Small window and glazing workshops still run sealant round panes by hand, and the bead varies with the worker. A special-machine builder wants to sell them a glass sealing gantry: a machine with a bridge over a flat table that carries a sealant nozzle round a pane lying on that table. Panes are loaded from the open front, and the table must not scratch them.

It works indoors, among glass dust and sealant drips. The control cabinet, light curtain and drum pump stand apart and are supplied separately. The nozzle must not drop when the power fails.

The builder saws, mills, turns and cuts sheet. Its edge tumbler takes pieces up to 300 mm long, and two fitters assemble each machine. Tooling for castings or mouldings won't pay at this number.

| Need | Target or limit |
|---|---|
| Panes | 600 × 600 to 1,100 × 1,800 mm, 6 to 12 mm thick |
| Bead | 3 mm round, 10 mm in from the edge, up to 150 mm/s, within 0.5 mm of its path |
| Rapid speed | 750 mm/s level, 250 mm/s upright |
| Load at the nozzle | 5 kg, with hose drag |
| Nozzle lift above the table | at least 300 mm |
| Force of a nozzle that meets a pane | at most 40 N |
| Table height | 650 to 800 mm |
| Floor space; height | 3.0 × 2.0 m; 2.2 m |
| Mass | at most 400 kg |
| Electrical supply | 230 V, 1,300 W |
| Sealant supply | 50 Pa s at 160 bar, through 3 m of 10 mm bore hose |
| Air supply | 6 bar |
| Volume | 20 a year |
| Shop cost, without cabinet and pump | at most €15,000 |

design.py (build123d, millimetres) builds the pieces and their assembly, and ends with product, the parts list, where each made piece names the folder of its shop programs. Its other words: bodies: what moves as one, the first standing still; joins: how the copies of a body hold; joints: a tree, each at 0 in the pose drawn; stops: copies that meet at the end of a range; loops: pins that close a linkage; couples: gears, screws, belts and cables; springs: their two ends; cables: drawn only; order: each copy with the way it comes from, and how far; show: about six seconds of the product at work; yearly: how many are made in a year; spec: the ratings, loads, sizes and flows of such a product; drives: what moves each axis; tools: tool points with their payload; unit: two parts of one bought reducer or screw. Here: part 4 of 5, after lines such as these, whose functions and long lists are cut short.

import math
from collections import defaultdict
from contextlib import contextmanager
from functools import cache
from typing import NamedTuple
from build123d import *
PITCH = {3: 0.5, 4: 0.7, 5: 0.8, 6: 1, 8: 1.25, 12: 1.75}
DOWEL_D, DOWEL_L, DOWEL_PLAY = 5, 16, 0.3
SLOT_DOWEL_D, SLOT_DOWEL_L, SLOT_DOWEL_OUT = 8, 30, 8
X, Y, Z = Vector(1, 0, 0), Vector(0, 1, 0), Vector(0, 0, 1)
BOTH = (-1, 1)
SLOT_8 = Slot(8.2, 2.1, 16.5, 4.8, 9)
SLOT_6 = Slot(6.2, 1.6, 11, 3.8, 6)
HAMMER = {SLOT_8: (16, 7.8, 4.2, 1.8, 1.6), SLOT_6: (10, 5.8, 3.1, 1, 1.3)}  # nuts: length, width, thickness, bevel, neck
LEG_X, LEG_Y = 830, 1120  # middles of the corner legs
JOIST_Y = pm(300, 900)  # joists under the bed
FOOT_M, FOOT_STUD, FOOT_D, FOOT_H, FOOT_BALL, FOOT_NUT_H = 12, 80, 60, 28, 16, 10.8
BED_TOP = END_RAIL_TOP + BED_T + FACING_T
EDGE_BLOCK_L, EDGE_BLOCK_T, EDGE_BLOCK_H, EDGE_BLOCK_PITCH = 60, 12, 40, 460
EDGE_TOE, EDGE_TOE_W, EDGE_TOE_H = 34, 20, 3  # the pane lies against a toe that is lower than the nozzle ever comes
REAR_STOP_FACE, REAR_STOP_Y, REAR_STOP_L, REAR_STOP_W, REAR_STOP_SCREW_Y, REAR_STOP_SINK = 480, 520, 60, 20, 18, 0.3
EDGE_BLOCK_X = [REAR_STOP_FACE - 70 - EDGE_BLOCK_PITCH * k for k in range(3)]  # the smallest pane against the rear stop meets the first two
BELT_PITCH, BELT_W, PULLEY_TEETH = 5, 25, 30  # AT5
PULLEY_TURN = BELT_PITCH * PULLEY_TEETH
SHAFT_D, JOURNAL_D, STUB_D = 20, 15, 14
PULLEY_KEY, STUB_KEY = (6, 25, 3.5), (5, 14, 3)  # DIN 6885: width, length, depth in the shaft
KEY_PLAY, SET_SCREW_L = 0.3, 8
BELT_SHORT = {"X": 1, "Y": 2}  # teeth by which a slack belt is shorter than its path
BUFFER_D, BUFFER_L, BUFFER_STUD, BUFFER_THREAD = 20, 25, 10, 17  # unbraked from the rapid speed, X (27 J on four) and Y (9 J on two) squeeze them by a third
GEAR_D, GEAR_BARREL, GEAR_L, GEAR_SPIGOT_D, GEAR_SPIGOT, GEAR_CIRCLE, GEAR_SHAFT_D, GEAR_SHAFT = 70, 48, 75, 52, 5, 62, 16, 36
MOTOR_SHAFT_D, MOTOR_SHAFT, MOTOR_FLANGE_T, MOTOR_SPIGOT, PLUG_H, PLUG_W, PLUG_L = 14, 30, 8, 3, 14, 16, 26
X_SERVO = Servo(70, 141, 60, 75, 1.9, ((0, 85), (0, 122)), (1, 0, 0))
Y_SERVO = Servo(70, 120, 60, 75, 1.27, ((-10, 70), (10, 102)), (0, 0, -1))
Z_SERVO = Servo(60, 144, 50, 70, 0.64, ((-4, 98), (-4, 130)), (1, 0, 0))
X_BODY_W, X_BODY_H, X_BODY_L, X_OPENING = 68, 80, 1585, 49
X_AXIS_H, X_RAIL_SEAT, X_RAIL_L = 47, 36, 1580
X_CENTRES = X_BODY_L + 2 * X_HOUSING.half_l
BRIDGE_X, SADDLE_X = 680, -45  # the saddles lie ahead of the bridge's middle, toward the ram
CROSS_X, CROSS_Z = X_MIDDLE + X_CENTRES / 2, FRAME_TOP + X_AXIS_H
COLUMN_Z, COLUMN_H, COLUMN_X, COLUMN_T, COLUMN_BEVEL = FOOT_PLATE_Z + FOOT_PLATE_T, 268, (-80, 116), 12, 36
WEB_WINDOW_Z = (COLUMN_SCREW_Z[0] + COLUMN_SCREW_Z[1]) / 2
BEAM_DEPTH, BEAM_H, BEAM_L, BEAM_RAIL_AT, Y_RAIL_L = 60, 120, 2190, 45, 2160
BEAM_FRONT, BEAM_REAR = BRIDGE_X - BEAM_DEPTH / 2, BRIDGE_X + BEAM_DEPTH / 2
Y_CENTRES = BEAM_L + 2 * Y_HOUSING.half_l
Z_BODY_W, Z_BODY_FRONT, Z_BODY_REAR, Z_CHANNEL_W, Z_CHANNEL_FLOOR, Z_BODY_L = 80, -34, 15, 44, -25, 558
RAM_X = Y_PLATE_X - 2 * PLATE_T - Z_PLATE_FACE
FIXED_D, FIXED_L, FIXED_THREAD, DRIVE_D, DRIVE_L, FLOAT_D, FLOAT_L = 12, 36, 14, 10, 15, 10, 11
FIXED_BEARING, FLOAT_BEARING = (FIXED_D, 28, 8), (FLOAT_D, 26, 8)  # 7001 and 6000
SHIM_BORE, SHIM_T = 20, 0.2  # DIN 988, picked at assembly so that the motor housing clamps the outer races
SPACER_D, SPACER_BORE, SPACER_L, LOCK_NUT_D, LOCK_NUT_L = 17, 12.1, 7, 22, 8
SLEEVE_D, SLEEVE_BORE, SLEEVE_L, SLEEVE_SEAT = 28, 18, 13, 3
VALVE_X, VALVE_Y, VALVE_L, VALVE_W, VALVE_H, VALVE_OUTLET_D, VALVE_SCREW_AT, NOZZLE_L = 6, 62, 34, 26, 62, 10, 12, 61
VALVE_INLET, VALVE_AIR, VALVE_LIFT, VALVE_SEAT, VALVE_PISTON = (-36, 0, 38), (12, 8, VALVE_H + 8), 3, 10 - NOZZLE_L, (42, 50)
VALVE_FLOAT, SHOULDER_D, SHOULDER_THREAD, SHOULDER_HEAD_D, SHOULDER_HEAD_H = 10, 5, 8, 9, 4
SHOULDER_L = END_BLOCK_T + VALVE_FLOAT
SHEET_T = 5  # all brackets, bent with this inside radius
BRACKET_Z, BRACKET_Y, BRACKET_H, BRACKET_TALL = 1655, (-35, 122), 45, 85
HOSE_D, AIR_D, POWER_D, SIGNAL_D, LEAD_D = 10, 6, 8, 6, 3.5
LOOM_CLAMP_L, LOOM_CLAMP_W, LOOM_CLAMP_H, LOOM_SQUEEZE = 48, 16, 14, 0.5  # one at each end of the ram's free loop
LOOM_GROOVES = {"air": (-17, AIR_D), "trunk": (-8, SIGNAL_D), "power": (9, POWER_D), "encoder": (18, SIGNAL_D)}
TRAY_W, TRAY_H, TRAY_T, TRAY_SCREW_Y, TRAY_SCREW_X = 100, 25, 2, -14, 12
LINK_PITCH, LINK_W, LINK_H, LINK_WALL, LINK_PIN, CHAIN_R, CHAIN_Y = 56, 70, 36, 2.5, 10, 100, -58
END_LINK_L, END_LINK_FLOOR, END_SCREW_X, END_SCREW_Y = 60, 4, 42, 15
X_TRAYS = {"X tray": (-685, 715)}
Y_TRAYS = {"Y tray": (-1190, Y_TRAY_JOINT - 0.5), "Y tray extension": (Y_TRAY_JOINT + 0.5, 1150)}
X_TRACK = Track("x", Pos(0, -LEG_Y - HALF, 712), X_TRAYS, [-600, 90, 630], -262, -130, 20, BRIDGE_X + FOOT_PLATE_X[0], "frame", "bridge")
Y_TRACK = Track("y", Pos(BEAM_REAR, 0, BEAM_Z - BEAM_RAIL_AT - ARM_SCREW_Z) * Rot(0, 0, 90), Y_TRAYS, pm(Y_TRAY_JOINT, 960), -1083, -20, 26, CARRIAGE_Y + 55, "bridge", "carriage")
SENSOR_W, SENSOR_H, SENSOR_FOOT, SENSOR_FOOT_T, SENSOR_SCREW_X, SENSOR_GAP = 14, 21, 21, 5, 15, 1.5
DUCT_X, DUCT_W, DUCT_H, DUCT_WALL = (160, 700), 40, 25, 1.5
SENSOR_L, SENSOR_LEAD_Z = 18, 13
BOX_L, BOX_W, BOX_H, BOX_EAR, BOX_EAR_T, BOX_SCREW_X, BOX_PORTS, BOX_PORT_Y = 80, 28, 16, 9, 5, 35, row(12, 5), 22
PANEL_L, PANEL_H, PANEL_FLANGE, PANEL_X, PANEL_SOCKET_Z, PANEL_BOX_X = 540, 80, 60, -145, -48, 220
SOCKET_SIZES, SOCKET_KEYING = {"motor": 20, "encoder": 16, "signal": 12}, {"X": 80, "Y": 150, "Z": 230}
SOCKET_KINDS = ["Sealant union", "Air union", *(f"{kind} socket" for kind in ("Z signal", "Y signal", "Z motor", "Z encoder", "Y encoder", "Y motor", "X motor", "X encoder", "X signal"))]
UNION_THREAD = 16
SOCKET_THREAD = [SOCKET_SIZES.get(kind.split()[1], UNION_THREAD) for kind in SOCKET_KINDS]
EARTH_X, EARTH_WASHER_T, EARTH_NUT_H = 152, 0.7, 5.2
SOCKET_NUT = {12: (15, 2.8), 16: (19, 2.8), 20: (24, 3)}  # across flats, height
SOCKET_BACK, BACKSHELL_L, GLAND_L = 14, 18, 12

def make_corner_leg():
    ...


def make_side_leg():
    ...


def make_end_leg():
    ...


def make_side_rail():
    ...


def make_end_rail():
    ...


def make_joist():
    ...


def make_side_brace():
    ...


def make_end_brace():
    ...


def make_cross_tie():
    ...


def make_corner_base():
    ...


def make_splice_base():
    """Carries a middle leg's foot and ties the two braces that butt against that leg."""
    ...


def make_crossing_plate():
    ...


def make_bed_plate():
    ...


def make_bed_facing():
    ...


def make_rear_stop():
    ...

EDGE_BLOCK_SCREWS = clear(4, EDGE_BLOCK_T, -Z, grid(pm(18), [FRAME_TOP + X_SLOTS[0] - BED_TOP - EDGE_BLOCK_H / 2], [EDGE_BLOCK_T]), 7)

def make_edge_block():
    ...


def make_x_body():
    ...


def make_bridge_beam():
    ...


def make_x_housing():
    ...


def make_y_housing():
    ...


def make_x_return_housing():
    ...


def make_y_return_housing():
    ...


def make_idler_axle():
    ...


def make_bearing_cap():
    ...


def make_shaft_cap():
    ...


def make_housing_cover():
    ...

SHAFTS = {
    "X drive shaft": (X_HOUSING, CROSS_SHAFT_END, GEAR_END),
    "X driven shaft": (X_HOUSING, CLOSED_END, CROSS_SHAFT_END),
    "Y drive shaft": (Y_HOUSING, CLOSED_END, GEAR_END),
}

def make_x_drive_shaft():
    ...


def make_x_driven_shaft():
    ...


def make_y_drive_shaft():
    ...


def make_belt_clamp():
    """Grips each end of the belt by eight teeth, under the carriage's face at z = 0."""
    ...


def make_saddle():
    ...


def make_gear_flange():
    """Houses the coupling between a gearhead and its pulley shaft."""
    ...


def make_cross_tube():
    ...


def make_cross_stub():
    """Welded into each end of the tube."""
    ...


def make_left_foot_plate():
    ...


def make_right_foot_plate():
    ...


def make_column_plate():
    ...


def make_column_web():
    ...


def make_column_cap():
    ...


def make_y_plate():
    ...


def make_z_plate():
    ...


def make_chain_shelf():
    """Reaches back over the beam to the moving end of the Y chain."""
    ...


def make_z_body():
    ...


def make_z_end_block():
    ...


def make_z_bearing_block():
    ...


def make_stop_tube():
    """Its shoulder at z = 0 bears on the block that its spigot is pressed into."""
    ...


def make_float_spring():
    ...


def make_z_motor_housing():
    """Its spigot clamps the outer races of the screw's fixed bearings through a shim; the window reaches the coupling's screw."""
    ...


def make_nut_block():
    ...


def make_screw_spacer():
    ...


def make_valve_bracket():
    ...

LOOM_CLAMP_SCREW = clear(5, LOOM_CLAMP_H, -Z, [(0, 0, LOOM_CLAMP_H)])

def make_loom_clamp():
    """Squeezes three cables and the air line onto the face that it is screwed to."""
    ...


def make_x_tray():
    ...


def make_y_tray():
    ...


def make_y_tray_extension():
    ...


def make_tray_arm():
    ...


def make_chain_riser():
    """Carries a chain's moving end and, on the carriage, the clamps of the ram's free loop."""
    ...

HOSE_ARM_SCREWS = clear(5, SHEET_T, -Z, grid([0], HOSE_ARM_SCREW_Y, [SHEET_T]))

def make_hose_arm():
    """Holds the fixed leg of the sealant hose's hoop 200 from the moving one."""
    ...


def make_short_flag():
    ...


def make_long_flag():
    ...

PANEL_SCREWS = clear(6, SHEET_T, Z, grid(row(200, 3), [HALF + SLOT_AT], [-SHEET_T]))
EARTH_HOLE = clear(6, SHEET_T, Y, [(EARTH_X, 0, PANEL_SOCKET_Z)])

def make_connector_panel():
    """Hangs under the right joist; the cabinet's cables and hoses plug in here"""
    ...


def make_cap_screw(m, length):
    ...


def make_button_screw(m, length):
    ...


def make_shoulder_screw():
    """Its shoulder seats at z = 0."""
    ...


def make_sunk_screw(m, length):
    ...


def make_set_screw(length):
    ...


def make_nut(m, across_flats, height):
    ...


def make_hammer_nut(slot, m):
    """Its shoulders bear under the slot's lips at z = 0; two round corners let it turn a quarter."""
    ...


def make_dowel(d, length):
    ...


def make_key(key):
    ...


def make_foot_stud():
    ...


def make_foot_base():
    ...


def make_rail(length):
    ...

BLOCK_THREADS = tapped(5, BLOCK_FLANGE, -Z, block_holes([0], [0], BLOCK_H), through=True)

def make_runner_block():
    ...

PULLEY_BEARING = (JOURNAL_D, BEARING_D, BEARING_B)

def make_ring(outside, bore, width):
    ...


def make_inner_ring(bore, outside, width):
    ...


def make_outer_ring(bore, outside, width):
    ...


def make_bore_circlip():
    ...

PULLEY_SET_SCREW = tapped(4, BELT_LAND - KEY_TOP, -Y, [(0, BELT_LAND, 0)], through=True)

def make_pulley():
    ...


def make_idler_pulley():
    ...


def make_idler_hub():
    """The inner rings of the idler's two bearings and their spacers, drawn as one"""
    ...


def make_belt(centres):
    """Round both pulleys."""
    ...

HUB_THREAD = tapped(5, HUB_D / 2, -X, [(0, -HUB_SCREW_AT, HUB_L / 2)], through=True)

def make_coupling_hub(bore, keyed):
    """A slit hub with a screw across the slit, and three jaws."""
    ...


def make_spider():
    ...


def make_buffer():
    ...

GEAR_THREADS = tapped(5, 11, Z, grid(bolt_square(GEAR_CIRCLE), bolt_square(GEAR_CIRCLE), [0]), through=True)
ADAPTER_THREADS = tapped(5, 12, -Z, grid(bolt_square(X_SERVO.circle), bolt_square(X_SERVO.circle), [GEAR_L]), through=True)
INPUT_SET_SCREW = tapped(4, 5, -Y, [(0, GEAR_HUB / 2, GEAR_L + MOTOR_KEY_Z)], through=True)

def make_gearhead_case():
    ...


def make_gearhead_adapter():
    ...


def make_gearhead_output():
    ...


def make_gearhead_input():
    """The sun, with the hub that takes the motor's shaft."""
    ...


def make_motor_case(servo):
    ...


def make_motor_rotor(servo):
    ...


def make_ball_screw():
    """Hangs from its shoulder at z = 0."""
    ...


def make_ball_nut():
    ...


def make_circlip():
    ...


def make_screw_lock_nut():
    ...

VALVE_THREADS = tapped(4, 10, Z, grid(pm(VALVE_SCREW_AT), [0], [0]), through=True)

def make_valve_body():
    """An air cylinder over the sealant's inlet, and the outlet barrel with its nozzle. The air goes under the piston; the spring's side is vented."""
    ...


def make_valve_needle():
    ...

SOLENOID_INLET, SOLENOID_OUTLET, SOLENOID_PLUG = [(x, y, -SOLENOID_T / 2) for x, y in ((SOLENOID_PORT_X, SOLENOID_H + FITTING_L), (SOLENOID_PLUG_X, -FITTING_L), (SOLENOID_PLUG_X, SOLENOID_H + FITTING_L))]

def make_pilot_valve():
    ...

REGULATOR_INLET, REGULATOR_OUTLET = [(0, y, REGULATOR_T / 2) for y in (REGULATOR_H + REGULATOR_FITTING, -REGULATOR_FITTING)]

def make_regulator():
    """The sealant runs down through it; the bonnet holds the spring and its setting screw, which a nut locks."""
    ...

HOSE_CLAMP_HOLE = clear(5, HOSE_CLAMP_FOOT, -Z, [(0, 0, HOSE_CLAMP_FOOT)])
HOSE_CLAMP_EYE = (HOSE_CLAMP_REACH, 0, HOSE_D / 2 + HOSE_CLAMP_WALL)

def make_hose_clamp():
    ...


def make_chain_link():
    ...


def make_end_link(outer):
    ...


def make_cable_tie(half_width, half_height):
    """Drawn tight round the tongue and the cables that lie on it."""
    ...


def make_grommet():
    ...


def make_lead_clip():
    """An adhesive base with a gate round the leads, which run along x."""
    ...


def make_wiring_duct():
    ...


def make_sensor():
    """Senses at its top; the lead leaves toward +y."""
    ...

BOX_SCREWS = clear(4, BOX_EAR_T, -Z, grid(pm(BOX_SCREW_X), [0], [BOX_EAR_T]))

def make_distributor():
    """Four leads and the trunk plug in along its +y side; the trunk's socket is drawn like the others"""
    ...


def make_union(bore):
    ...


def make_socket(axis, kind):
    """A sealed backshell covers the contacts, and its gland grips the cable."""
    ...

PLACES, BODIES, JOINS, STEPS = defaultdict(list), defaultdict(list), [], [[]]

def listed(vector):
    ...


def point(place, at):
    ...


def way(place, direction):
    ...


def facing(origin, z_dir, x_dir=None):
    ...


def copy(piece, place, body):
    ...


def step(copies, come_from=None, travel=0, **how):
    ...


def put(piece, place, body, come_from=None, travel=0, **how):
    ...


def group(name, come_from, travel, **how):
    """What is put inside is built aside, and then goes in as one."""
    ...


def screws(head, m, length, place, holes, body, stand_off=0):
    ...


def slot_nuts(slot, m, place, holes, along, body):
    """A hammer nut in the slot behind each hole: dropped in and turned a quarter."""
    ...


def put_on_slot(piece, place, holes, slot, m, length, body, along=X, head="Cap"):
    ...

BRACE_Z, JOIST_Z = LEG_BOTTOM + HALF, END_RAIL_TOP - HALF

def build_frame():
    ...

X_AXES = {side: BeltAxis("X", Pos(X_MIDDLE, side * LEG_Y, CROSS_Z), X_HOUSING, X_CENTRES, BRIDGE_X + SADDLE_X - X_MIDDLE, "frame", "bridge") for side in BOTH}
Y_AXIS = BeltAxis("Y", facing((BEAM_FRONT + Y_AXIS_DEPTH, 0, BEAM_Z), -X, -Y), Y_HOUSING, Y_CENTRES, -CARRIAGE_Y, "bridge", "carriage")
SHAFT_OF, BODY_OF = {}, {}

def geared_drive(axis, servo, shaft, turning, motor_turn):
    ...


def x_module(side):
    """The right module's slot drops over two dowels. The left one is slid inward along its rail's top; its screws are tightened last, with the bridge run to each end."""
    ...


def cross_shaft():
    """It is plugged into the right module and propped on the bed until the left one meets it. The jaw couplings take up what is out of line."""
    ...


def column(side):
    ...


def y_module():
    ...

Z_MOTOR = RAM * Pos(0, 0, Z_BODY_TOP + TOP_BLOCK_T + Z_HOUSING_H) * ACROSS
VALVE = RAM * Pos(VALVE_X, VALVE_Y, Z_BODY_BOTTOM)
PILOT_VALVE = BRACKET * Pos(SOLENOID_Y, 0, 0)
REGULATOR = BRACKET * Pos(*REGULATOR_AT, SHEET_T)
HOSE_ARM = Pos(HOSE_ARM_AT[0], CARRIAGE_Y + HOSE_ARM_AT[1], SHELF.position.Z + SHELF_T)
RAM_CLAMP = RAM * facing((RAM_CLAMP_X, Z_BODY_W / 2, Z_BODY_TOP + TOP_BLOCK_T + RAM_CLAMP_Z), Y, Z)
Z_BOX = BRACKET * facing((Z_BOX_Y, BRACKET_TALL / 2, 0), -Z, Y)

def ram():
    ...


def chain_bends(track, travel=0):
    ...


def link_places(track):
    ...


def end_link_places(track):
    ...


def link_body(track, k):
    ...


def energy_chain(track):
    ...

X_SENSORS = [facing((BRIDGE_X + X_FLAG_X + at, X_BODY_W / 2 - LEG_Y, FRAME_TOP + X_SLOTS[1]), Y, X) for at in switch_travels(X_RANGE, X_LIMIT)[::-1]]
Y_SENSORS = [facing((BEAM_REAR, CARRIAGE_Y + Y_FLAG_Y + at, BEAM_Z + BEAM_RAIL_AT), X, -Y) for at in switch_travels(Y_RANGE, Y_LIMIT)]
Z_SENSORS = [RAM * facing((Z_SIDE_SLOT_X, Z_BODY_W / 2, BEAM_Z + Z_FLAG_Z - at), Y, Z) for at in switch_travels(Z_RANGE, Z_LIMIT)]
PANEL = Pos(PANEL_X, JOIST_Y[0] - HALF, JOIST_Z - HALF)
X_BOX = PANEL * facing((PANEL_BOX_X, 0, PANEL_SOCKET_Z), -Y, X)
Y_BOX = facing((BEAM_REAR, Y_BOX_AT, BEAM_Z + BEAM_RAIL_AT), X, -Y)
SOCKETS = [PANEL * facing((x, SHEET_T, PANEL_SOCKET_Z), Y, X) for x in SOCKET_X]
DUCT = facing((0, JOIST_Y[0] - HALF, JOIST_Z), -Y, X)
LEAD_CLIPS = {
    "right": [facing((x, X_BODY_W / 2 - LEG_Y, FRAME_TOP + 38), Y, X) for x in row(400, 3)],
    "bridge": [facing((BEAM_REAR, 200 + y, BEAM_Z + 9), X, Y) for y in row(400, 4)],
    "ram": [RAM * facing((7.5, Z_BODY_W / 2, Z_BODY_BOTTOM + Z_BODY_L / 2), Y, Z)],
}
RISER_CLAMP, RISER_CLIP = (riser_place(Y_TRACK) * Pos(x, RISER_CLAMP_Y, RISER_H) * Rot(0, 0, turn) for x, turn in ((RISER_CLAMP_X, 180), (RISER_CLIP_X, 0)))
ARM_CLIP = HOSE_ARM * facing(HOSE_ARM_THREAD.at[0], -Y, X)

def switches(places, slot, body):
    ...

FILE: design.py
def connector_panel():
    slot_nuts(SLOT_8, 6, PANEL, PANEL_SCREWS, X, "frame")
    with group("connector panel", -Z, 30):
        put("Connector panel", PANEL, "frame")
        step([copy(kind, at, "frame") for kind, at in zip(SOCKET_KINDS, SOCKETS)], Y, 55)
        step([copy(f"Lock nut M{m}", at * facing((0, 0, -SHEET_T), -Z, X), "frame") for m, at in zip(SOCKET_THREAD, SOCKETS)], -Y, 50)
        put("Distributor", X_BOX, "frame", -Y, 20)
        screws("Cap", 4, 10, X_BOX, BOX_SCREWS, "frame")
        earth = PANEL * facing((EARTH_X, SHEET_T, PANEL_SOCKET_Z), Y, X)  # the cabinet's earth wire goes between the stud's two nuts
        screws("Cap", 6, 20, PANEL, EARTH_HOLE, "frame")
        put("Toothed washer", earth, "frame", Y, 20)
        for k in range(2):
            put("Nut M6", earth * Pos(0, 0, EARTH_WASHER_T + k * EARTH_NUT_H), "frame", Y, 20)
    screws("Cap", 6, 12, PANEL, PANEL_SCREWS, "frame")


def cable_holders():
    joist = next(f"Joist-{k + 1}" for k, at in enumerate(PLACES["Joist"]) if at.position.Y == JOIST_Y[0])
    JOINS.append([put("Wiring duct", DUCT, "frame", -Y, 30), joist, "glue"])
    for name, body in (("right", "frame"), ("bridge", "bridge"), ("ram", "ram")):
        JOINS.extend([put("Lead clip", at, body, way(at, Z), 4), BODY_OF[name], "glue"] for at in LEAD_CLIPS[name])
    for at, body in ((RISER_CLAMP, "carriage"), (RAM_CLAMP, "ram")):
        put("Loom clamp", at, body, way(at, Z), 15)
        screws("Cap", 5, 20, at, LOOM_CLAMP_SCREW, body)
    put("Hose arm", HOSE_ARM, "carriage", Z, 20)
    screws("Button", 5, 12, HOSE_ARM, HOSE_ARM_SCREWS, "carriage")
    for at in (RISER_CLIP, ARM_CLIP):
        put("Hose clamp", at, "carriage", way(at, Z), 15)
        screws("Button", 5, 10, at, HOSE_CLAMP_HOLE, "carriage")


build_frame()
connector_panel()
x_module(-1)
cross_shaft()
x_module(1)
switches(X_SENSORS, SLOT_6, "frame")
for block_x in EDGE_BLOCK_X:
    put_on_slot("Edge block", facing((block_x, LEG_Y - X_BODY_W / 2, BED_TOP + EDGE_BLOCK_H / 2), -Y, X), EDGE_BLOCK_SCREWS, SLOT_6, 4, 10, "frame")
for column_side in BOTH:
    column(column_side)
y_module()
switches(Y_SENSORS, SLOT_8, "bridge")
put_on_slot("Distributor", Y_BOX, BOX_SCREWS, SLOT_8, 4, 10, "bridge")
X_MOTOR = geared_drive(X_AXES[-1], X_SERVO, "X drive shaft", "x shaft", -90)
Y_MOTOR = geared_drive(Y_AXIS, Y_SERVO, "Y drive shaft", "y drive", 180)
ram()
for chain_track in (X_TRACK, Y_TRACK):
    energy_chain(chain_track)
cable_holders()

# ---------------------------------------------------------------- cables and hoses
LANE, LAYER, LEAD_R, LEAD_LANE = 11, 6, 11, 4.5
# The sealant hose may be bent to 75, and to 100 where it flexes; the loom's fixed bends are laid to suit it
LOOM_R, Y_TRAY_R, HOSE_R = 70, 92, 80
LOOM_Y, Y_TRAY_BEND_Z = Y_TRACK.cable_way, Y_TRACK.place.position.Z - 36  # up the right column
X_LOOM_X, SHELF_LOOM_Y, HOSE_TOP = X_TRACK.cable_way - 10, 1030, 1880


def station(body, at, direction):
    return [body, listed(at), listed(Vector(direction).normalized())]


def route(body, radius, corners):
    """Straight runs, with a bend of this radius at each inner corner."""
    corners = [Vector(corner) for corner in corners]
    runs = [(b - a).normalized() for a, b in zip(corners, corners[1:])]
    marks = [(corners[0], runs[0])]
    for corner, before, after in zip(corners[1:], runs, runs[1:]):
        reach = radius * math.tan(math.radians(before.get_angle(after)) / 2)
        marks += [(corner - before * reach, before), (corner + after * reach, after)]
    marks.append((corners[-1], runs[-1]))
    return [station(body, *mark) for k, mark in enumerate(marks) if k == 0 or (mark[0] - marks[k - 1][0]).length > 1]


def through_chain(track, lane, layer):
    fixed, moving = end_link_places(track)
    links = [station(link_body(track, k), point(at, (LINK_PITCH / 2, lane, layer)), way(at, X)) for k, at in enumerate(link_places(track))]
    return [station(track.base, point(fixed, (-END_LINK_L / 2, lane, layer)), way(fixed, X)), *links, station(track.mover, point(moving, (-END_LINK_L / 2, lane, -layer)), way(moving, -X))]


def socket_back(k):
    return point(SOCKETS[k], (0, 0, -SHEET_T - SOCKET_BACK - (BACKSHELL_L + GLAND_L) * SOCKET_KINDS[k].endswith("socket")))


def to_bridge(socket, lane, layer):
    """From the panel through the X chain and the right column's web, up to the Y tray."""
    lane, layer = lane * LANE, layer * LAYER
    fixed, moving = end_link_places(X_TRACK)
    x, y, z = X_LOOM_X - layer, fixed.position.Y + lane, moving.position.Z - layer
    turn_r, turn_x, up_x, window = (LOOM_Y - lane - y) / 2, moving.position.X - END_LINK_L, BEAM_REAR - CHAIN_Y + layer, COLUMN_Z + WEB_WINDOW_Z - layer
    upright = fixed.position.Z - LOOM_R
    return [
        station("frame", socket_back(socket), -Y),
        station("frame", (x, fixed.position.Y + LOOM_R, upright - LOOM_R + lane), -Y),
        station("frame", (x, y, upright), Z),
        station("frame", (X_LOOM_X + LOOM_R, y, fixed.position.Z + layer), X),
        *through_chain(X_TRACK, lane, layer),
        *route("bridge", turn_r, [(turn_x, y, z), (turn_x - turn_r, y, z), (turn_x - turn_r, LOOM_Y - lane, z), (turn_x, LOOM_Y - lane, z)]),
        *route("bridge", LOOM_R + layer, [(BRIDGE_X - 40, LOOM_Y - lane, window), (up_x, LOOM_Y - lane, window), (up_x, LOOM_Y - lane, Y_TRAY_BEND_Z)]),
    ]


def into_y_tray(socket, lane, layer):
    stations = to_bridge(socket, lane, layer)
    radius = Y_TRAY_R + lane * LANE
    return stations + [station("bridge", Vector(stations[-1][1]) + (0, radius, radius), Y)]


def to_carriage(socket, lane, layer, y_lane, d, held):
    """On along the Y tray and through its chain, and round to its clamp on the riser."""
    y_lane *= LANE
    x, y, z = point(end_link_places(Y_TRACK)[1], (-END_LINK_L, y_lane, 0))
    turn_r = (x - held.X) / 2
    return [
        *into_y_tray(socket, lane, layer),
        *[station("bridge", point(Y_TRACK.place, (at, CHAIN_Y + y_lane, TRAY_T + d / 2)), Y) for at in (-700, -250)],
        *through_chain(Y_TRACK, y_lane, 0),
        station("carriage", (x, y, z), -Y),
        station("carriage", (x - turn_r, y - turn_r, (z + held.Z) / 2), -X),
        station("carriage", (held.X, y, held.Z), Y),
    ]


def to_ram(line, socket, lane, layer, y_lane, radius, turn_x, corners):
    """Between the two loom clamps stands a free loop, which arches up as the ram comes down; from the upper one the line runs forward to its first corner."""
    x, d = LOOM_GROOVES[line]
    lower, upper = (point(clamp, (x, 0, (d - LOOM_SQUEEZE) / 2)) for clamp in (RISER_CLAMP, RAM_CLAMP))
    return [
        *to_carriage(socket, lane, layer, y_lane, d, lower),
        *route("carriage", 3 * LANE, [lower, (lower.X, SHELF_LOOM_Y, lower.Z), (lower.X, SHELF_LOOM_Y, lower.Z + 3 * LANE)]),
        *route("ram", radius, [upper + X * LOOM_CLAMP_W, (turn_x, upper.Y, upper.Z), *corners]),
    ]


def groove_z(line):
    return RAM_CLAMP.position.Z + LOOM_GROOVES[line][0]


def plug(motor, servo, k, out=0):
    x, z = servo.plugs[k]
    return point(motor, Vector(x, servo.side / 2 + PLUG_H / 2, z) + Vector(servo.outlet) * (PLUG_L / 2 + out))


def port(box, k, out=0):
    return point(box, (BOX_PORTS[k], BOX_PORT_Y + out, BOX_H / 2))


def lead(sensor, k):
    """Where a switch's lead leaves it, and the corner of its lane."""
    return [point(sensor, (0, SENSOR_W / 2 + out, SENSOR_LEAD_Z)) for out in (0, LEAD_R + k * LEAD_LANE)]


def x_motor_cable(k):
    """Behind the gearhead, under the rear rail and through the duct."""
    start, end, shift = plug(X_MOTOR, X_SERVO, k), socket_back(8 + k), k * LANE
    low, x, y, z = start.Z - 25 - shift, CROSS_X + 56, DUCT.position.Y - DUCT_H / 2, JOIST_Z - 1 - shift
    corners = [(start.X, start.Y, low), (x, -1260, low), (x, y - shift, low), (x, y - shift, 640 - shift), (DUCT_X[1] + 90, y, 640 - shift), (DUCT_X[1] + 20, y, z)]
    return route("frame", 3 * POWER_D, [start, *corners, (DUCT_X[0] - 15, y, z), (60, -1030 + shift, z), (end.X, -1030 + shift, end.Z), end])


def y_motor_cable(k):
    stations = to_bridge(7 - k, 1.5, 2 * k - 1)
    return stations + [station("bridge", Vector(stations[-1][1]) + 56 * Z, Z), *route("bridge", 0, [plug(Y_MOTOR, Y_SERVO, k, 70), plug(Y_MOTOR, Y_SERVO, k)])]


def z_motor_cable(k):
    line = ("power", "encoder")[k]
    end = plug(Z_MOTOR, Z_SERVO, k)
    return to_ram(line, 4 + k, -0.5, 1 - 2 * k, k + 1, 3 * POWER_D, end.X + k * 9, [(end.X, RAM_CLAMP.position.Y + POWER_D / 2 + 2 * k * LANE, end.Z), end])


def sealant_hose():
    """From the arm's clip it stands in a hoop of radius 100, which rolls as the ram moves, and comes down into the regulator."""
    low, leg, inlet = point(RISER_CLIP, HOSE_CLAMP_EYE), point(ARM_CLIP, HOSE_CLAMP_EYE), point(REGULATOR, REGULATOR_INLET)
    across = Vector(inlet.X - leg.X, inlet.Y - leg.Y)
    return [
        *to_carriage(0, -1.5, 1, -2, HOSE_D, low),
        *route("carriage", HOSE_R, [low, low + 35 * Y, (leg.X, leg.Y, low.Z), leg]),
        station("ram", Vector(leg.X, leg.Y, HOSE_TOP) + across / 2, across),
        *route("ram", 0, [(inlet.X, inlet.Y, HOSE_TOP - across.length / 2), inlet]),
    ]


def valve_hose():
    """It hangs in a bow, which lets the valve lift."""
    start, end = point(REGULATOR, REGULATOR_OUTLET), point(VALVE, VALVE_INLET)
    return [station("ram", start, -Z), station("ram", (end.X - 4, start.Y + 8, (start.Z + end.Z) / 2), -Z), station("valve", end, -Z)]


def air_supply():
    inlet = point(PILOT_VALVE, SOLENOID_INLET)
    return to_ram("air", 1, -1.5, -1, -1, 3 * AIR_D, RAM_X - 15, [(inlet.X, inlet.Y, groove_z("air")), inlet])


def pilot_line():
    start, end = point(PILOT_VALVE, SOLENOID_OUTLET), point(VALVE, VALVE_AIR)
    past_hose = station("ram", ((start.X + end.X) / 2, start.Y - 3, BRACKET_Z - 80), (0.7, 0, -1))
    return [station("ram", start, -Z), past_hose, station("ram", (end.X, start.Y + 6, BRACKET_Z - 200), -Z), station("valve", end, -Z)]


def x_trunk():
    start, end = socket_back(10), port(X_BOX, 0)
    y, z = start.Y - 30, JOIST_Z - 15
    return route("frame", 3 * SIGNAL_D, [start, (start.X, y, start.Z), (start.X, y, z), (end.X, end.Y, z), end])


def y_trunk():
    return into_y_tray(3, 0.5, -1) + route("bridge", 20, [port(Y_BOX, 3, 22) - 60 * Y, port(Y_BOX, 3, 22), port(Y_BOX, 3)])


def z_trunk():
    bend = port(Z_BOX, 3, 20)
    return to_ram("trunk", 2, 0.5, 1, 0, 3 * SIGNAL_D, bend.X, [(bend.X, bend.Y, groove_z("trunk")), bend, port(Z_BOX, 3)])


def x_lead(k):
    """Along the module, round the bed's rear edge and forward through the duct."""
    (start, lane), end, shift = lead(X_SENSORS[k], k), port(X_BOX, 4 - k), k * LEAD_LANE
    corners = [(LEG_X - 35 - shift, lane.Z), (LEG_X - 35 - shift, BED_TOP + 13 - shift), (LEG_X + 45 - shift, BED_TOP + 13 - shift), (LEG_X + 45 - shift, 632 + shift), (LEG_X - 60 + shift, 632 + shift)]
    y, z = DUCT.position.Y - 17 + shift, JOIST_Z + 12
    return route("frame", LEAD_R, [start, lane, *[(x, lane.Y, height) for x, height in corners], (corners[-1][0], y, z), (end.X, y, z), end + 20 * Z, end])


def y_lead(k):
    start, socket = lead(Y_SENSORS[k], k)[0], (4, 0, 1)[k]
    bend = port(Y_BOX, socket, LEAD_R + 1 + (0, 0, LEAD_LANE)[k])
    return route("bridge", LEAD_R, [start, (start.X, start.Y, bend.Z), bend, port(Y_BOX, socket)])


def z_lead(k):
    (start, lane), bend = lead(Z_SENSORS[k], k), port(Z_BOX, k, LEAD_R)
    return route("ram", LEAD_R, [start, lane, (lane.X, lane.Y, bend.Z), (lane.X, bend.Y, bend.Z), bend, port(Z_BOX, k)])


def coil_lead():
    start, bend = point(PILOT_VALVE, SOLENOID_PLUG), port(Z_BOX, 4, LEAD_R)
    return route("ram", LEAD_R, [start, start + 25 * Z, (bend.X, bend.Y, start.Z + 25), bend, port(Z_BOX, 4)])


def cable(d, stations, finish="black rubber"):
    return {"d": d, "finish": finish, "through": stations}


SPEED, Z_SPEED, PANE, PANE_T, BEAD_INSET, BEAD_H = 750, 250, (-730, -1060), 6, 10, 3
NOZZLE = point(VALVE, (0, 0, -NOZZLE_L))
PANE_CORNER = (REAR_STOP_FACE - BEAD_INSET - NOZZLE.X, LEG_Y - X_BODY_W / 2 - EDGE_TOE - BEAD_INSET - NOZZLE.Y)  # the pane lies against the rear stop and the edge blocks
BEAD_Z = BED_TOP + PANE_T + BEAD_H - NOZZLE.Z


def pose(x, y, z):
    values = {"x": x, "y": y, "z": z}
    for track in (X_TRACK, Y_TRACK):
        for k, (bend, at_rest) in enumerate(zip(chain_bends(track, values[track.name]), chain_bends(track))):
            values[link_body(track, k)] = bend - at_rest
    return values


def glide(start, end):
    """A straight move, in steps of half a link."""
    start, move = Vector(start), Vector(end) - Vector(start)
    count = max(1, math.ceil(2 * max(map(abs, move)) / LINK_PITCH))
    seconds = max(math.hypot(move.X, move.Y) / SPEED, abs(move.Z) / Z_SPEED) / count
    return [{"move": pose(*(start + move * (k + 1) / count)), "seconds": math.ceil(1000 * seconds) / 1000, "steady": True} for k in range(count)]


def seal_a_pane():
    """Shown at the rapid speeds throughout, without the controller's limits near the bed."""
    bead = [(PANE_CORNER[0] + i * PANE[0], PANE_CORNER[1] + j * PANE[1], BEAD_Z) for i, j in ((0, 0), (1, 0), (1, 1), (0, 1), (0, 0))]
    return [
        *glide((0, 0, 0), bead[0]),
        {"move": {"needle": VALVE_LIFT}, "seconds": 0.1},
        *[move for start, end in zip(bead, bead[1:]) for move in glide(start, end)],
        {"move": {"needle": 0}, "seconds": 0.1},
        *glide(bead[0], (*PANE_CORNER, BEAD_Z + 120)),
    ]


if __name__ == "__main__":
    assembly = Compound(children=[
        *[at * make_end_rail() for at in PLACES["End rail"]],  # End rail
        *[at * make_end_leg() for at in PLACES["End leg"]],  # End leg
        *[at * make_joist() for at in PLACES["Joist"]],  # Joist
        *[at * make_corner_leg() for at in PLACES["Corner leg"]],  # Corner leg
        *[at * make_side_rail() for at in PLACES["Side rail"]],  # Side rail
        *[at * make_side_leg() for at in PLACES["Side leg"]],  # Side leg
        *[at * make_cross_tie() for at in PLACES["Cross tie"]],  # Cross tie
        *[at * make_side_brace() for at in PLACES["Side brace"]],  # Side brace
        *[at * make_end_brace() for at in PLACES["End brace"]],  # End brace
        *[at * make_crossing_plate() for at in PLACES["Crossing plate"]],  # Crossing plate
        *[at * make_corner_base() for at in PLACES["Corner base"]],  # Corner base
        *[at * make_splice_base() for at in PLACES["Splice base"]],  # Splice base
        *[at * make_bed_plate() for at in PLACES["Bed plate"]],  # Bed plate
        *[at * make_bed_facing() for at in PLACES["Bed facing"]],  # Bed facing
        *[at * make_rear_stop() for at in PLACES["Rear stop"]],  # Rear stop
        *[at * make_connector_panel() for at in PLACES["Connector panel"]],  # Connector panel
        *[at * make_x_body() for at in PLACES["X body"]],  # X body
        *[at * make_x_housing() for at in PLACES["X housing"]],  # X housing
        *[at * make_x_drive_shaft() for at in PLACES["X drive shaft"]],  # X drive shaft
        *[at * make_shaft_cap() for at in PLACES["Shaft cap"]],  # Shaft cap
        *[at * make_x_return_housing() for at in PLACES["X return housing"]],  # X return housing
        *[at * make_idler_axle() for at in PLACES["Idler axle"]],  # Idler axle
        *[at * make_bearing_cap() for at in PLACES["Bearing cap"]],  # Bearing cap
        *[at * make_belt_clamp() for at in PLACES["Belt clamp"]],  # Belt clamp
        *[at * make_housing_cover() for at in PLACES["Housing cover"]],  # Housing cover
        *[at * make_saddle() for at in PLACES["Saddle"]],  # Saddle
        *[at * make_cross_tube() for at in PLACES["Cross tube"]],  # Cross tube
        *[at * make_cross_stub() for at in PLACES["Cross stub"]],  # Cross stub
        *[at * make_x_driven_shaft() for at in PLACES["X driven shaft"]],  # X driven shaft
        *[at * make_edge_block() for at in PLACES["Edge block"]],  # Edge block
        *[at * make_column_web() for at in PLACES["Column web"]],  # Column web
        *[at * make_column_plate() for at in PLACES["Column plate"]],  # Column plate
        *[at * make_right_foot_plate() for at in PLACES["Right foot plate"]],  # Right foot plate
        *[at * make_short_flag() for at in PLACES["Short flag"]],  # Short flag
        *[at * make_left_foot_plate() for at in PLACES["Left foot plate"]],  # Left foot plate
        *[at * make_bridge_beam() for at in PLACES["Bridge beam"]],  # Bridge beam
        *[at * make_y_housing() for at in PLACES["Y housing"]],  # Y housing
        *[at * make_y_drive_shaft() for at in PLACES["Y drive shaft"]],  # Y drive shaft
        *[at * make_y_return_housing() for at in PLACES["Y return housing"]],  # Y return housing
        *[at * make_y_plate() for at in PLACES["Y plate"]],  # Y plate
        *[at * make_column_cap() for at in PLACES["Column cap"]],  # Column cap
        *[at * make_gear_flange() for at in PLACES["Gear flange"]],  # Gear flange
        *[at * make_z_plate() for at in PLACES["Z plate"]],  # Z plate
        *[at * make_nut_block() for at in PLACES["Nut block"]],  # Nut block
        *[at * make_z_body() for at in PLACES["Z body"]],  # Z body
        *[at * make_z_bearing_block() for at in PLACES["Z bearing block"]],  # Z bearing block
        *[at * make_stop_tube() for at in PLACES["Stop tube"]],  # Stop tube
        *[at * make_screw_spacer() for at in PLACES["Screw spacer"]],  # Screw spacer
        *[at * make_z_motor_housing() for at in PLACES["Z motor housing"]],  # Z motor housing
        *[at * make_z_end_block() for at in PLACES["Z end block"]],  # Z end block
        *[at * make_float_spring() for at in PLACES["Float spring"]],  # Float spring
        *[at * make_valve_bracket() for at in PLACES["Valve bracket"]],  # Valve bracket
        *[at * make_chain_shelf() for at in PLACES["Chain shelf"]],  # Chain shelf
        *[at * make_long_flag() for at in PLACES["Long flag"]],  # Long flag
        *[at * make_tray_arm() for at in PLACES["Tray arm"]],  # Tray arm
        *[at * make_x_tray() for at in PLACES["X tray"]],  # X tray
        *[at * make_chain_riser() for at in PLACES["Chain riser"]],  # Chain riser
        *[at * make_y_tray() for at in PLACES["Y tray"]],  # Y tray
        *[at * make_y_tray_extension() for at in PLACES["Y tray extension"]],  # Y tray extension
        *[at * make_loom_clamp() for at in PLACES["Loom clamp"]],  # Loom clamp
        *[at * make_hose_arm() for at in PLACES["Hose arm"]],  # Hose arm
        *[at * make_dowel(SLOT_DOWEL_D, SLOT_DOWEL_L) for at in PLACES["Slot dowel"]],  # Slot dowel
        *[at * make_hammer_nut(SLOT_8, 6) for at in PLACES["Hammer nut 8 M6"]],  # Hammer nut 8 M6
        *[at * make_foot_stud() for at in PLACES["Foot stud"]],  # Foot stud
        *[at * make_foot_base() for at in PLACES["Foot base"]],  # Foot base
        *[at * make_nut(FOOT_M, 18, FOOT_NUT_H) for at in PLACES["Nut M12"]],  # Nut M12
        *[at * make_union(6) for at in PLACES["Sealant union"]],  # Sealant union
        *[at * make_union(4) for at in PLACES["Air union"]],  # Air union
        *[at * make_socket("X", "motor") for at in PLACES["X motor socket"]],  # X motor socket
        *[at * make_socket("Y", "motor") for at in PLACES["Y motor socket"]],  # Y motor socket
        *[at * make_socket("Z", "motor") for at in PLACES["Z motor socket"]],  # Z motor socket
        *[at * make_socket("X", "encoder") for at in PLACES["X encoder socket"]],  # X encoder socket
        *[at * make_socket("Y", "encoder") for at in PLACES["Y encoder socket"]],  # Y encoder socket
        *[at * make_socket("Z", "encoder") for at in PLACES["Z encoder socket"]],  # Z encoder socket
        *[at * make_socket("X", "signal") for at in PLACES["X signal socket"]],  # X signal socket
        *[at * make_socket("Y", "signal") for at in PLACES["Y signal socket"]],  # Y signal socket
        *[at * make_socket("Z", "signal") for at in PLACES["Z signal socket"]],  # Z signal socket
        *[at * make_nut(12, *SOCKET_NUT[12]) for at in PLACES["Lock nut M12"]],  # Lock nut M12
        *[at * make_nut(16, *SOCKET_NUT[16]) for at in PLACES["Lock nut M16"]],  # Lock nut M16
        *[at * make_nut(20, *SOCKET_NUT[20]) for at in PLACES["Lock nut M20"]],  # Lock nut M20
        *[at * make_distributor() for at in PLACES["Distributor"]],  # Distributor
        *[at * make_ring(11, 6.4, EARTH_WASHER_T) for at in PLACES["Toothed washer"]],  # Toothed washer
        *[at * make_nut(6, 10, EARTH_NUT_H) for at in PLACES["Nut M6"]],  # Nut M6
        *[at * make_rail(X_RAIL_L) for at in PLACES["X rail"]],  # X rail
        *[at * make_runner_block() for at in PLACES["Runner block"]],  # Runner block
        *[at * make_pulley() for at in PLACES["Pulley"]],  # Pulley
        *[at * make_key(PULLEY_KEY) for at in PLACES["Key 6x25"]],  # Key 6x25
        *[at * make_set_screw(SET_SCREW_L) for at in PLACES["Set screw M4x8"]],  # Set screw M4x8
        *[at * make_bore_circlip() for at in PLACES["Bore circlip"]],  # Bore circlip
        *[at * make_inner_ring(*PULLEY_BEARING) for at in PLACES["Bearing 6002 inner"]],  # Bearing 6002 inner
        *[at * make_outer_ring(*PULLEY_BEARING) for at in PLACES["Bearing 6002 outer"]],  # Bearing 6002 outer
        *[at * make_buffer() for at in PLACES["Buffer"]],  # Buffer
        *[at * make_coupling_hub(STUB_D, True) for at in PLACES["Coupling hub 14"]],  # Coupling hub 14
        *[at * make_idler_hub() for at in PLACES["Idler hub"]],  # Idler hub
        *[at * make_idler_pulley() for at in PLACES["Idler pulley"]],  # Idler pulley
        *[at * make_belt(X_CENTRES) for at in PLACES["X belt"]],  # X belt
        *[at * make_dowel(DOWEL_D, DOWEL_L) for at in PLACES["Dowel"]],  # Dowel
        *[at * make_spider() for at in PLACES["Coupling spider"]],  # Coupling spider
        *[at * make_hammer_nut(SLOT_6, 4) for at in PLACES["Hammer nut 6 M4"]],  # Hammer nut 6 M4
        *[at * make_sensor() for at in PLACES["Proximity switch"]],  # Proximity switch
        *[at * make_rail(Y_RAIL_L) for at in PLACES["Y rail"]],  # Y rail
        *[at * make_belt(Y_CENTRES) for at in PLACES["Y belt"]],  # Y belt
        *[at * make_hammer_nut(SLOT_8, 4) for at in PLACES["Hammer nut 8 M4"]],  # Hammer nut 8 M4
        *[at * make_key(STUB_KEY) for at in PLACES["Key 5x14"]],  # Key 5x14
        *[at * make_gearhead_output() for at in PLACES["Gearhead output"]],  # Gearhead output
        *[at * make_gearhead_case() for at in PLACES["Gearhead case"]],  # Gearhead case
        *[at * make_gearhead_adapter() for at in PLACES["Gearhead adapter"]],  # Gearhead adapter
        *[at * make_gearhead_input() for at in PLACES["Gearhead input"]],  # Gearhead input
        *[at * make_coupling_hub(GEAR_SHAFT_D, True) for at in PLACES["Coupling hub 16"]],  # Coupling hub 16
        *[at * make_motor_case(X_SERVO) for at in PLACES["X motor"]],  # X motor
        *[at * make_motor_rotor(X_SERVO) for at in PLACES["X motor rotor"]],  # X motor rotor
        *[at * make_set_screw(5) for at in PLACES["Set screw M4x5"]],  # Set screw M4x5
        *[at * make_motor_case(Y_SERVO) for at in PLACES["Y motor"]],  # Y motor
        *[at * make_motor_rotor(Y_SERVO) for at in PLACES["Y motor rotor"]],  # Y motor rotor
        *[at * make_ball_screw() for at in PLACES["Ball screw"]],  # Ball screw
        *[at * make_ball_nut() for at in PLACES["Ball nut"]],  # Ball nut
        *[at * make_rail(Z_BODY_L) for at in PLACES["Z rail"]],  # Z rail
        *[at * make_ring(SLEEVE_D, SLEEVE_BORE, SLEEVE_L) for at in PLACES["Stop sleeve"]],  # Stop sleeve
        *[at * make_inner_ring(*FIXED_BEARING) for at in PLACES["Bearing 7001 inner"]],  # Bearing 7001 inner
        *[at * make_outer_ring(*FIXED_BEARING) for at in PLACES["Bearing 7001 outer"]],  # Bearing 7001 outer
        *[at * make_screw_lock_nut() for at in PLACES["Screw lock nut"]],  # Screw lock nut
        *[at * make_ring(FIXED_BEARING[1], SHIM_BORE, SHIM_T) for at in PLACES["Shim ring"]],  # Shim ring
        *[at * make_coupling_hub(DRIVE_D, False) for at in PLACES["Coupling hub 10"]],  # Coupling hub 10
        *[at * make_motor_rotor(Z_SERVO) for at in PLACES["Z motor rotor"]],  # Z motor rotor
        *[at * make_motor_case(Z_SERVO) for at in PLACES["Z motor"]],  # Z motor

        *[at * make_valve_body() for at in PLACES["Sealant valve"]],  # Sealant valve
        *[at * make_valve_needle() for at in PLACES["Valve needle"]],  # Valve needle
        *[at * make_shoulder_screw() for at in PLACES["Shoulder screw"]],  # Shoulder screw
        *[at * make_inner_ring(*FLOAT_BEARING) for at in PLACES["Bearing 6000 inner"]],  # Bearing 6000 inner
        *[at * make_outer_ring(*FLOAT_BEARING) for at in PLACES["Bearing 6000 outer"]],  # Bearing 6000 outer
        *[at * make_circlip() for at in PLACES["Circlip"]],  # Circlip
        *[at * make_pilot_valve() for at in PLACES["Pilot valve"]],  # Pilot valve
        *[at * make_regulator() for at in PLACES["Sealant regulator"]],  # Sealant regulator
        *[at * make_hose_clamp() for at in PLACES["Hose clamp"]],  # Hose clamp
        *[at * make_grommet() for at in PLACES["Grommet"]],  # Grommet
        *[at * make_end_link(True) for at in PLACES["Fixed end link"]],  # Fixed end link
        *[at * make_nut(5, 8, 4.7) for at in PLACES["Nut M5"]],  # Nut M5
        *[at * make_end_link(False) for at in PLACES["Moving end link"]],  # Moving end link
        *[at * make_chain_link() for at in PLACES["Chain link"]],  # Chain link
        *[at * make_cable_tie(22, 11) for at in PLACES["X cable tie"]],  # X cable tie
        *[at * make_cable_tie(27.5, 5) for at in PLACES["Y cable tie"]],  # Y cable tie
        *[at * make_wiring_duct() for at in PLACES["Wiring duct"]],  # Wiring duct
        *[at * make_lead_clip() for at in PLACES["Lead clip"]],  # Lead clip
        *[at * make_button_screw(3, 8) for at in PLACES["Button screw M3x8"]],  # Button screw M3x8
        *[at * make_button_screw(4, 6) for at in PLACES["Button screw M4x6"]],  # Button screw M4x6
        *[at * make_button_screw(4, 8) for at in PLACES["Button screw M4x8"]],  # Button screw M4x8
        *[at * make_button_screw(4, 10) for at in PLACES["Button screw M4x10"]],  # Button screw M4x10
        *[at * make_button_screw(5, 10) for at in PLACES["Button screw M5x10"]],  # Button screw M5x10
        *[at * make_button_screw(5, 12) for at in PLACES["Button screw M5x12"]],  # Button screw M5x12
        *[at * make_button_screw(8, 20) for at in PLACES["Button screw M8x20"]],  # Button screw M8x20
        *[at * make_cap_screw(4, 10) for at in PLACES["Cap screw M4x10"]],  # Cap screw M4x10
        *[at * make_cap_screw(4, 16) for at in PLACES["Cap screw M4x16"]],  # Cap screw M4x16
        *[at * make_cap_screw(4, 20) for at in PLACES["Cap screw M4x20"]],  # Cap screw M4x20
        *[at * make_cap_screw(4, 25) for at in PLACES["Cap screw M4x25"]],  # Cap screw M4x25
        *[at * make_cap_screw(4, 30) for at in PLACES["Cap screw M4x30"]],  # Cap screw M4x30
        *[at * make_cap_screw(4, 35) for at in PLACES["Cap screw M4x35"]],  # Cap screw M4x35
        *[at * make_cap_screw(5, 16) for at in PLACES["Cap screw M5x16"]],  # Cap screw M5x16
        *[at * make_cap_screw(5, 20) for at in PLACES["Cap screw M5x20"]],  # Cap screw M5x20
        *[at * make_cap_screw(5, 25) for at in PLACES["Cap screw M5x25"]],  # Cap screw M5x25
        *[at * make_cap_screw(5, 40) for at in PLACES["Cap screw M5x40"]],  # Cap screw M5x40
        *[at * make_cap_screw(5, 45) for at in PLACES["Cap screw M5x45"]],  # Cap screw M5x45
        *[at * make_cap_screw(5, 60) for at in PLACES["Cap screw M5x60"]],  # Cap screw M5x60
        *[at * make_cap_screw(5, 80) for at in PLACES["Cap screw M5x80"]],  # Cap screw M5x80
        *[at * make_cap_screw(6, 12) for at in PLACES["Cap screw M6x12"]],  # Cap screw M6x12
        *[at * make_cap_screw(6, 16) for at in PLACES["Cap screw M6x16"]],  # Cap screw M6x16
        *[at * make_cap_screw(6, 20) for at in PLACES["Cap screw M6x20"]],  # Cap screw M6x20
        *[at * make_cap_screw(6, 25) for at in PLACES["Cap screw M6x25"]],  # Cap screw M6x25
        *[at * make_cap_screw(6, 30) for at in PLACES["Cap screw M6x30"]],  # Cap screw M6x30
        *[at * make_cap_screw(6, 50) for at in PLACES["Cap screw M6x50"]],  # Cap screw M6x50
        *[at * make_cap_screw(6, 60) for at in PLACES["Cap screw M6x60"]],  # Cap screw M6x60
        *[at * make_sunk_screw(4, 12) for at in PLACES["Sunk screw M4x12"]],  # Sunk screw M4x12
        *[at * make_sunk_screw(6, 16) for at in PLACES["Sunk screw M6x16"]],  # Sunk screw M6x16
        *[at * make_sunk_screw(8, 30) for at in PLACES["Sunk screw M8x30"]],  # Sunk screw M8x30
    ])


# ================================================================ product
EXTRUDED, ALUMINIUM, SHEET, STEEL, SHAFT_STEEL = "aluminium 6063-T6", "aluminium 6061-T6", "aluminium 5052-H32", "mild steel S235", "steel C45"
ANODISED, DARK, BLACKENED = "aluminium", "#3a3a3c paint", "blackened steel"


def made(material, finish, *names):
    return {name: {"folder": name.lower().replace(" ", "_"), "material": material, "finish": finish} for name in names}


def thread(male, d, pitch, start, end):
    return {"male": male, "d": d, "pitch": pitch, "from": listed(start), "to": listed(end)}


def tapped_holes(holes):
    return [thread(False, holes.d, PITCH[holes.d], at, Vector(at) + holes.way * holes.depth) for at in holes.at]


def bought(name, material, finish, grams, threads=None, **more):
    return {"bought": name, "material": material, "finish": finish, "grams": grams, **({"threads": threads} if threads else {}), **more}


def hammer_nut(slot, m, grams):
    _, _, thickness, _, neck = HAMMER[slot]
    size = int(slot.opening)
    return bought(f"hammer nut with spring leaf for profile {5 * size - 10}, slot {size}, M{m}, steel", STEEL, "zinc steel", grams, [thread(False, m, PITCH[m], (0, 0, neck), (0, 0, -thickness))])


def rings(size, name, **more):
    return {f"Bearing {size} {ring}": {"bought": name, **more} for ring in ("inner", "outer")}


def servo_motor(letter, name, grams):
    return {f"{letter} motor": bought(name, ALUMINIUM, "aluminium", 0.7 * grams), f"{letter} motor rotor": bought(name, SHAFT_STEEL, "bright steel", 0.3 * grams)}


def bulkhead(name, m, grams):
    return bought(name, "brass C360", "nickel", grams, [thread(True, m, 1.5, (0, 0, 0), (0, 0, -SHEET_T - SOCKET_BACK))])


GUIDE, GEARHEAD = "profile rail and carriage 15, flanged, 11.4 kN", "planetary gearbox 70, 10:1, 32 N m"
BALL_SCREW, CHAIN = "ball screw and nut 16 x 5, thread 572 long, 13.5 kN", "energy chain 59 x 29 inside, pitch 56, radius 100"
FOOT, JAW_COUPLING = "levelling foot M12 x 80, base 60, 500 kg", "jaw coupling 40 x 50 with clamp hubs, 64 Shore D, 21 N m, 42 peak"
IDLER = "idler pulley AT5, 30 teeth, for 25 wide, with two sealed ball bearings 6002 and spacers, bore 15"
SOCKET_INSERTS = {"motor": ("power, 6 pins with leading earth, 630 V 14 A", 85), "encoder": ("screened, 12 pins, 60 V 1.5 A", 55), "signal": ("8 pins, 24 V 2 A", 30)}
SEALANT_VALVE = "sealant needle valve, air to open, spring to shut, 250 bar, stainless wetted parts, 3 mm nozzle"
STANDARDS = {"Cap screw": "ISO4762", "Button screw": "ISO7380", "Sunk screw": "ISO10642", "Set screw": "ISO4026", "Nut": "ISO4032"}

PIECES = {
    **made(EXTRUDED, ANODISED, "Corner leg", "Side leg", "End leg", "Side rail", "End rail", "Joist", "Side brace", "End brace", "Cross tie", "X body", "Bridge beam", "Z body"),
    **made(STEEL, "zinc steel", "Corner base", "Splice base", "Crossing plate", "Short flag", "Long flag"),
    **made("ABS", "#7f7f82 plastic", "Bed facing"),
    **made("acetal (POM)", "#c8c8cc plastic", "Edge block", "Rear stop", "Loom clamp"),
    **made(ALUMINIUM, ANODISED, "Bed plate", "X housing", "Y housing", "X return housing", "Y return housing", "Bearing cap", "Shaft cap", "Belt clamp", "Saddle", "Gear flange"),
    **made(SHEET, "#1673b4 paint", "Housing cover"),
    **made(SHAFT_STEEL, "bright steel", *SHAFTS, "Idler axle", "Screw spacer"),
    **made("spring steel", "blackened spring steel", "Float spring"),
    **made(STEEL, DARK, "Cross tube", "Cross stub", "Chain riser"),
    **made(ALUMINIUM, ANODISED, "Left foot plate", "Right foot plate", "Column plate", "Column web", "Column cap", "Y plate", "Z plate"),
    **made(ALUMINIUM, "#4a4a4c paint", "Chain shelf"),
    **made(ALUMINIUM, ANODISED, "Z end block", "Z bearing block", "Z motor housing", "Nut block", "Stop tube"),
    **made(SHEET, ANODISED, *X_TRAYS, *Y_TRAYS),
    **made(STEEL, "zinc steel", "Tray arm", "Hose arm", "Valve bracket", "Connector panel"),
    **{name: {"bought": name.replace(kind, standard)} for name in PLACES for kind, standard in STANDARDS.items() if name.startswith(f"{kind} M")},
    "Shoulder screw": bought(f"shoulder screw {SHOULDER_D} x {SHOULDER_L}, M4, class 12.9", "alloy steel 42CrMo4", BLACKENED, 7, [thread(True, 4, PITCH[4], (0, 0, 0), (0, 0, -SHOULDER_THREAD))]),
    "Toothed washer": bought("toothed lock washer DIN 6798 A 6.4", "spring steel", "zinc steel", 0.4),
    "Dowel": {"bought": f"ISO2338 {DOWEL_D}x{DOWEL_L}"},
    "Slot dowel": {"bought": f"ISO2338 {SLOT_DOWEL_D}x{SLOT_DOWEL_L}"},
    "Hammer nut 8 M6": hammer_nut(SLOT_8, 6, 3.2),
    "Hammer nut 8 M4": hammer_nut(SLOT_8, 4, 3.9),
    "Hammer nut 6 M4": hammer_nut(SLOT_6, 4, 1.2),
    "Key 6x25": bought("parallel key DIN6885 A 6 x 6 x 25, steel C45", SHAFT_STEEL, "bright steel", 6.7),
    "Key 5x14": bought("parallel key DIN6885 A 5 x 5 x 14, steel C45", SHAFT_STEEL, "bright steel", 2.5),
    "Circlip": bought("shaft circlip DIN 471 10 x 1, groove 9.6 x 1.1", "spring steel", "blackened spring steel", 0.43),
    "Bore circlip": bought("bore circlip DIN 472 32 x 1.2, groove 33.7 x 1.3", "spring steel", "blackened spring steel", 2.2),
    "Shim ring": bought(f"shim ring {SHIM_BORE} x {FIXED_BEARING[1]} x {SHIM_T}, steel, DIN 988", "steel strip, cold rolled", "steel", 0.47),
    "Foot stud": bought(FOOT, STEEL, "zinc steel", 95, [thread(True, FOOT_M, PITCH[FOOT_M], (0, 0, 0), (0, 0, FOOT_STUD))]),
    "Foot base": bought(FOOT, "PA6", "#b4b4b8 plastic", 26),
    **{f"{letter} rail": bought(GUIDE, "bearing steel 100Cr6", "ground steel", round(1.45 * length)) for letter, length in zip("XYZ", (X_RAIL_L, Y_RAIL_L, Z_BODY_L))},
    "Runner block": bought(GUIDE, "bearing steel 100Cr6", "ground steel", 170, tapped_holes(BLOCK_THREADS)),
    **rings(6002, "BEARING 6002"),
    **rings(6000, "BEARING 6000"),
    **rings(7001, "angular contact ball bearing 7001, 12 x 28 x 8", material="bearing steel 100Cr6", finish="ground steel"),
    "Pulley": bought(f"timing pulley AT5, 30 teeth, for 25 wide, bore {SHAFT_D} with keyway", ALUMINIUM, "aluminium", 110, tapped_holes(PULLEY_SET_SCREW)),
    "Idler pulley": bought(IDLER, ALUMINIUM, "aluminium", 125),
    "Idler hub": bought(IDLER, "bearing steel 100Cr6", "ground steel", 45),
    **{f"{letter} belt": bought(f"timing belt 25 AT5, polyurethane with steel cords, {2 * centres + PULLEY_TURN - BELT_SHORT[letter] * BELT_PITCH:.0f} long", "TPU", "black rubber", round(0.085 * (2 * centres + PULLEY_TURN)), flexible=True) for letter, centres in (("X", X_CENTRES), ("Y", Y_CENTRES))},
    "Buffer": bought("polyurethane buffer 20 x 25, 80 Shore A, on a steel disc with stud M6", "TPU", "#d2691e rubber", 15, [thread(True, 6, PITCH[6], (0, 0, 0), (0, 0, -BUFFER_STUD))]),
    "Stop sleeve": bought("polyurethane tube 28 x 18, 90 Shore A, cut 13 long", "TPU", "#d2691e rubber", 5.6),
    **{f"Coupling hub {bore}": bought(JAW_COUPLING, ALUMINIUM, "aluminium", 58, tapped_holes(HUB_THREAD)) for bore in (DRIVE_D, STUB_D, GEAR_SHAFT_D)},
    "Coupling spider": bought(JAW_COUPLING, "TPU", "#c0281e plastic", 9),
    "Gearhead case": bought(GEARHEAD, SHAFT_STEEL, BLACKENED, 890, tapped_holes(GEAR_THREADS)),
    "Gearhead adapter": bought(GEARHEAD, ALUMINIUM, "aluminium", 275, tapped_holes(ADAPTER_THREADS)),
    "Gearhead output": bought(GEARHEAD, SHAFT_STEEL, "bright steel", 520),
    "Gearhead input": bought(GEARHEAD, SHAFT_STEEL, "bright steel", 110, tapped_holes(INPUT_SET_SCREW)),
    **servo_motor("X", "AC servo motor 230 V 600 W, 1.9 N m, 3000 rpm, with 17-bit encoder", 2300),
    **servo_motor("Y", "AC servo motor 230 V 400 W, 1.27 N m, 3000 rpm, with 17-bit encoder", 1800),
    **servo_motor("Z", "AC servo motor 230 V 200 W, 0.64 N m, 3000 rpm, with 17-bit encoder and 24 V brake", 1400),
    "Ball screw": bought(BALL_SCREW, "bearing steel 100Cr6", "bright steel", 870, [thread(True, FIXED_D, 1, (0, 0, FIXED_L), (0, 0, FIXED_L - FIXED_THREAD))]),
    "Ball nut": bought(BALL_SCREW, "bearing steel 100Cr6", "grey steel", 220),
    "Screw lock nut": bought("bearing lock nut M12x1, self-locking", SHAFT_STEEL, BLACKENED, 15, [thread(False, FIXED_D, 1, (0, 0, 0), (0, 0, LOCK_NUT_L))]),
    "Sealant valve": bought(SEALANT_VALVE, ALUMINIUM, "aluminium", 175, tapped_holes(VALVE_THREADS)),
    "Valve needle": bought(SEALANT_VALVE, "stainless steel 304", "bright steel", 29),
    "Sealant regulator": bought("material pressure regulator G1/4, 250 bar in, 4 to 50 bar out", "stainless steel 316", "bright steel", 600),
    "Pilot valve": bought("pneumatic solenoid valve 3/2, G1/8, 24 V DC 3 W, closed at rest", ALUMINIUM, DARK, 160),
    "Hose clamp": bought("rubber-lined steel P-clip DIN 3016, 10 x 12, M5", STEEL, "zinc steel", 6.5),
    "Chain link": bought(CHAIN, "PA6-GF30", "#2c2c2e plastic", 36),
    "Fixed end link": bought(CHAIN, "PA6-GF30", "#2c2c2e plastic", 30),
    "Moving end link": bought(CHAIN, "PA6-GF30", "#2c2c2e plastic", 31),
    **{f"{letter} cable tie": bought("cable tie, 4.8 wide, black nylon", "PA6", "black plastic", 1, flexible=True) for letter in "XY"},
    "Grommet": bought("rubber edge grommet 76 x 56 for 2 mm sheet", "rubber", "black rubber", 7),
    "Proximity switch": bought("inductive proximity switch, block, 24 V PNP, 4 mm", "PBT-GF30", "black plastic", 12),
    "Distributor": bought("M8 sensor distributor, 4 ports and trunk, 24 V", "PBT-GF30", "#2c2c2e plastic", 50),
    "Lead clip": bought("self-adhesive wire saddle 14 x 15", "PA6", "black plastic", 1),
    "Wiring duct": bought("self-adhesive wiring duct 40 x 25 with lid, cut 540 long", "PVC", "#8a8a8e plastic", 140),
    "Sealant union": {**bulkhead("bulkhead compression union 10 L, M16x1.5, 315 bar", UNION_THREAD, 60), "material": "stainless steel 316", "finish": "bright steel"},
    "Air union": bulkhead("bulkhead push-in union M16x1.5", UNION_THREAD, 45),
    **{f"{axis} {kind} socket": bulkhead(f"panel socket M{SOCKET_SIZES[kind]}x1.5, {insert}, keyed at {angle} degrees, with IP67 backshell and cable gland", SOCKET_SIZES[kind], grams) for kind, (insert, grams) in SOCKET_INSERTS.items() for axis, angle in SOCKET_KEYING.items()},
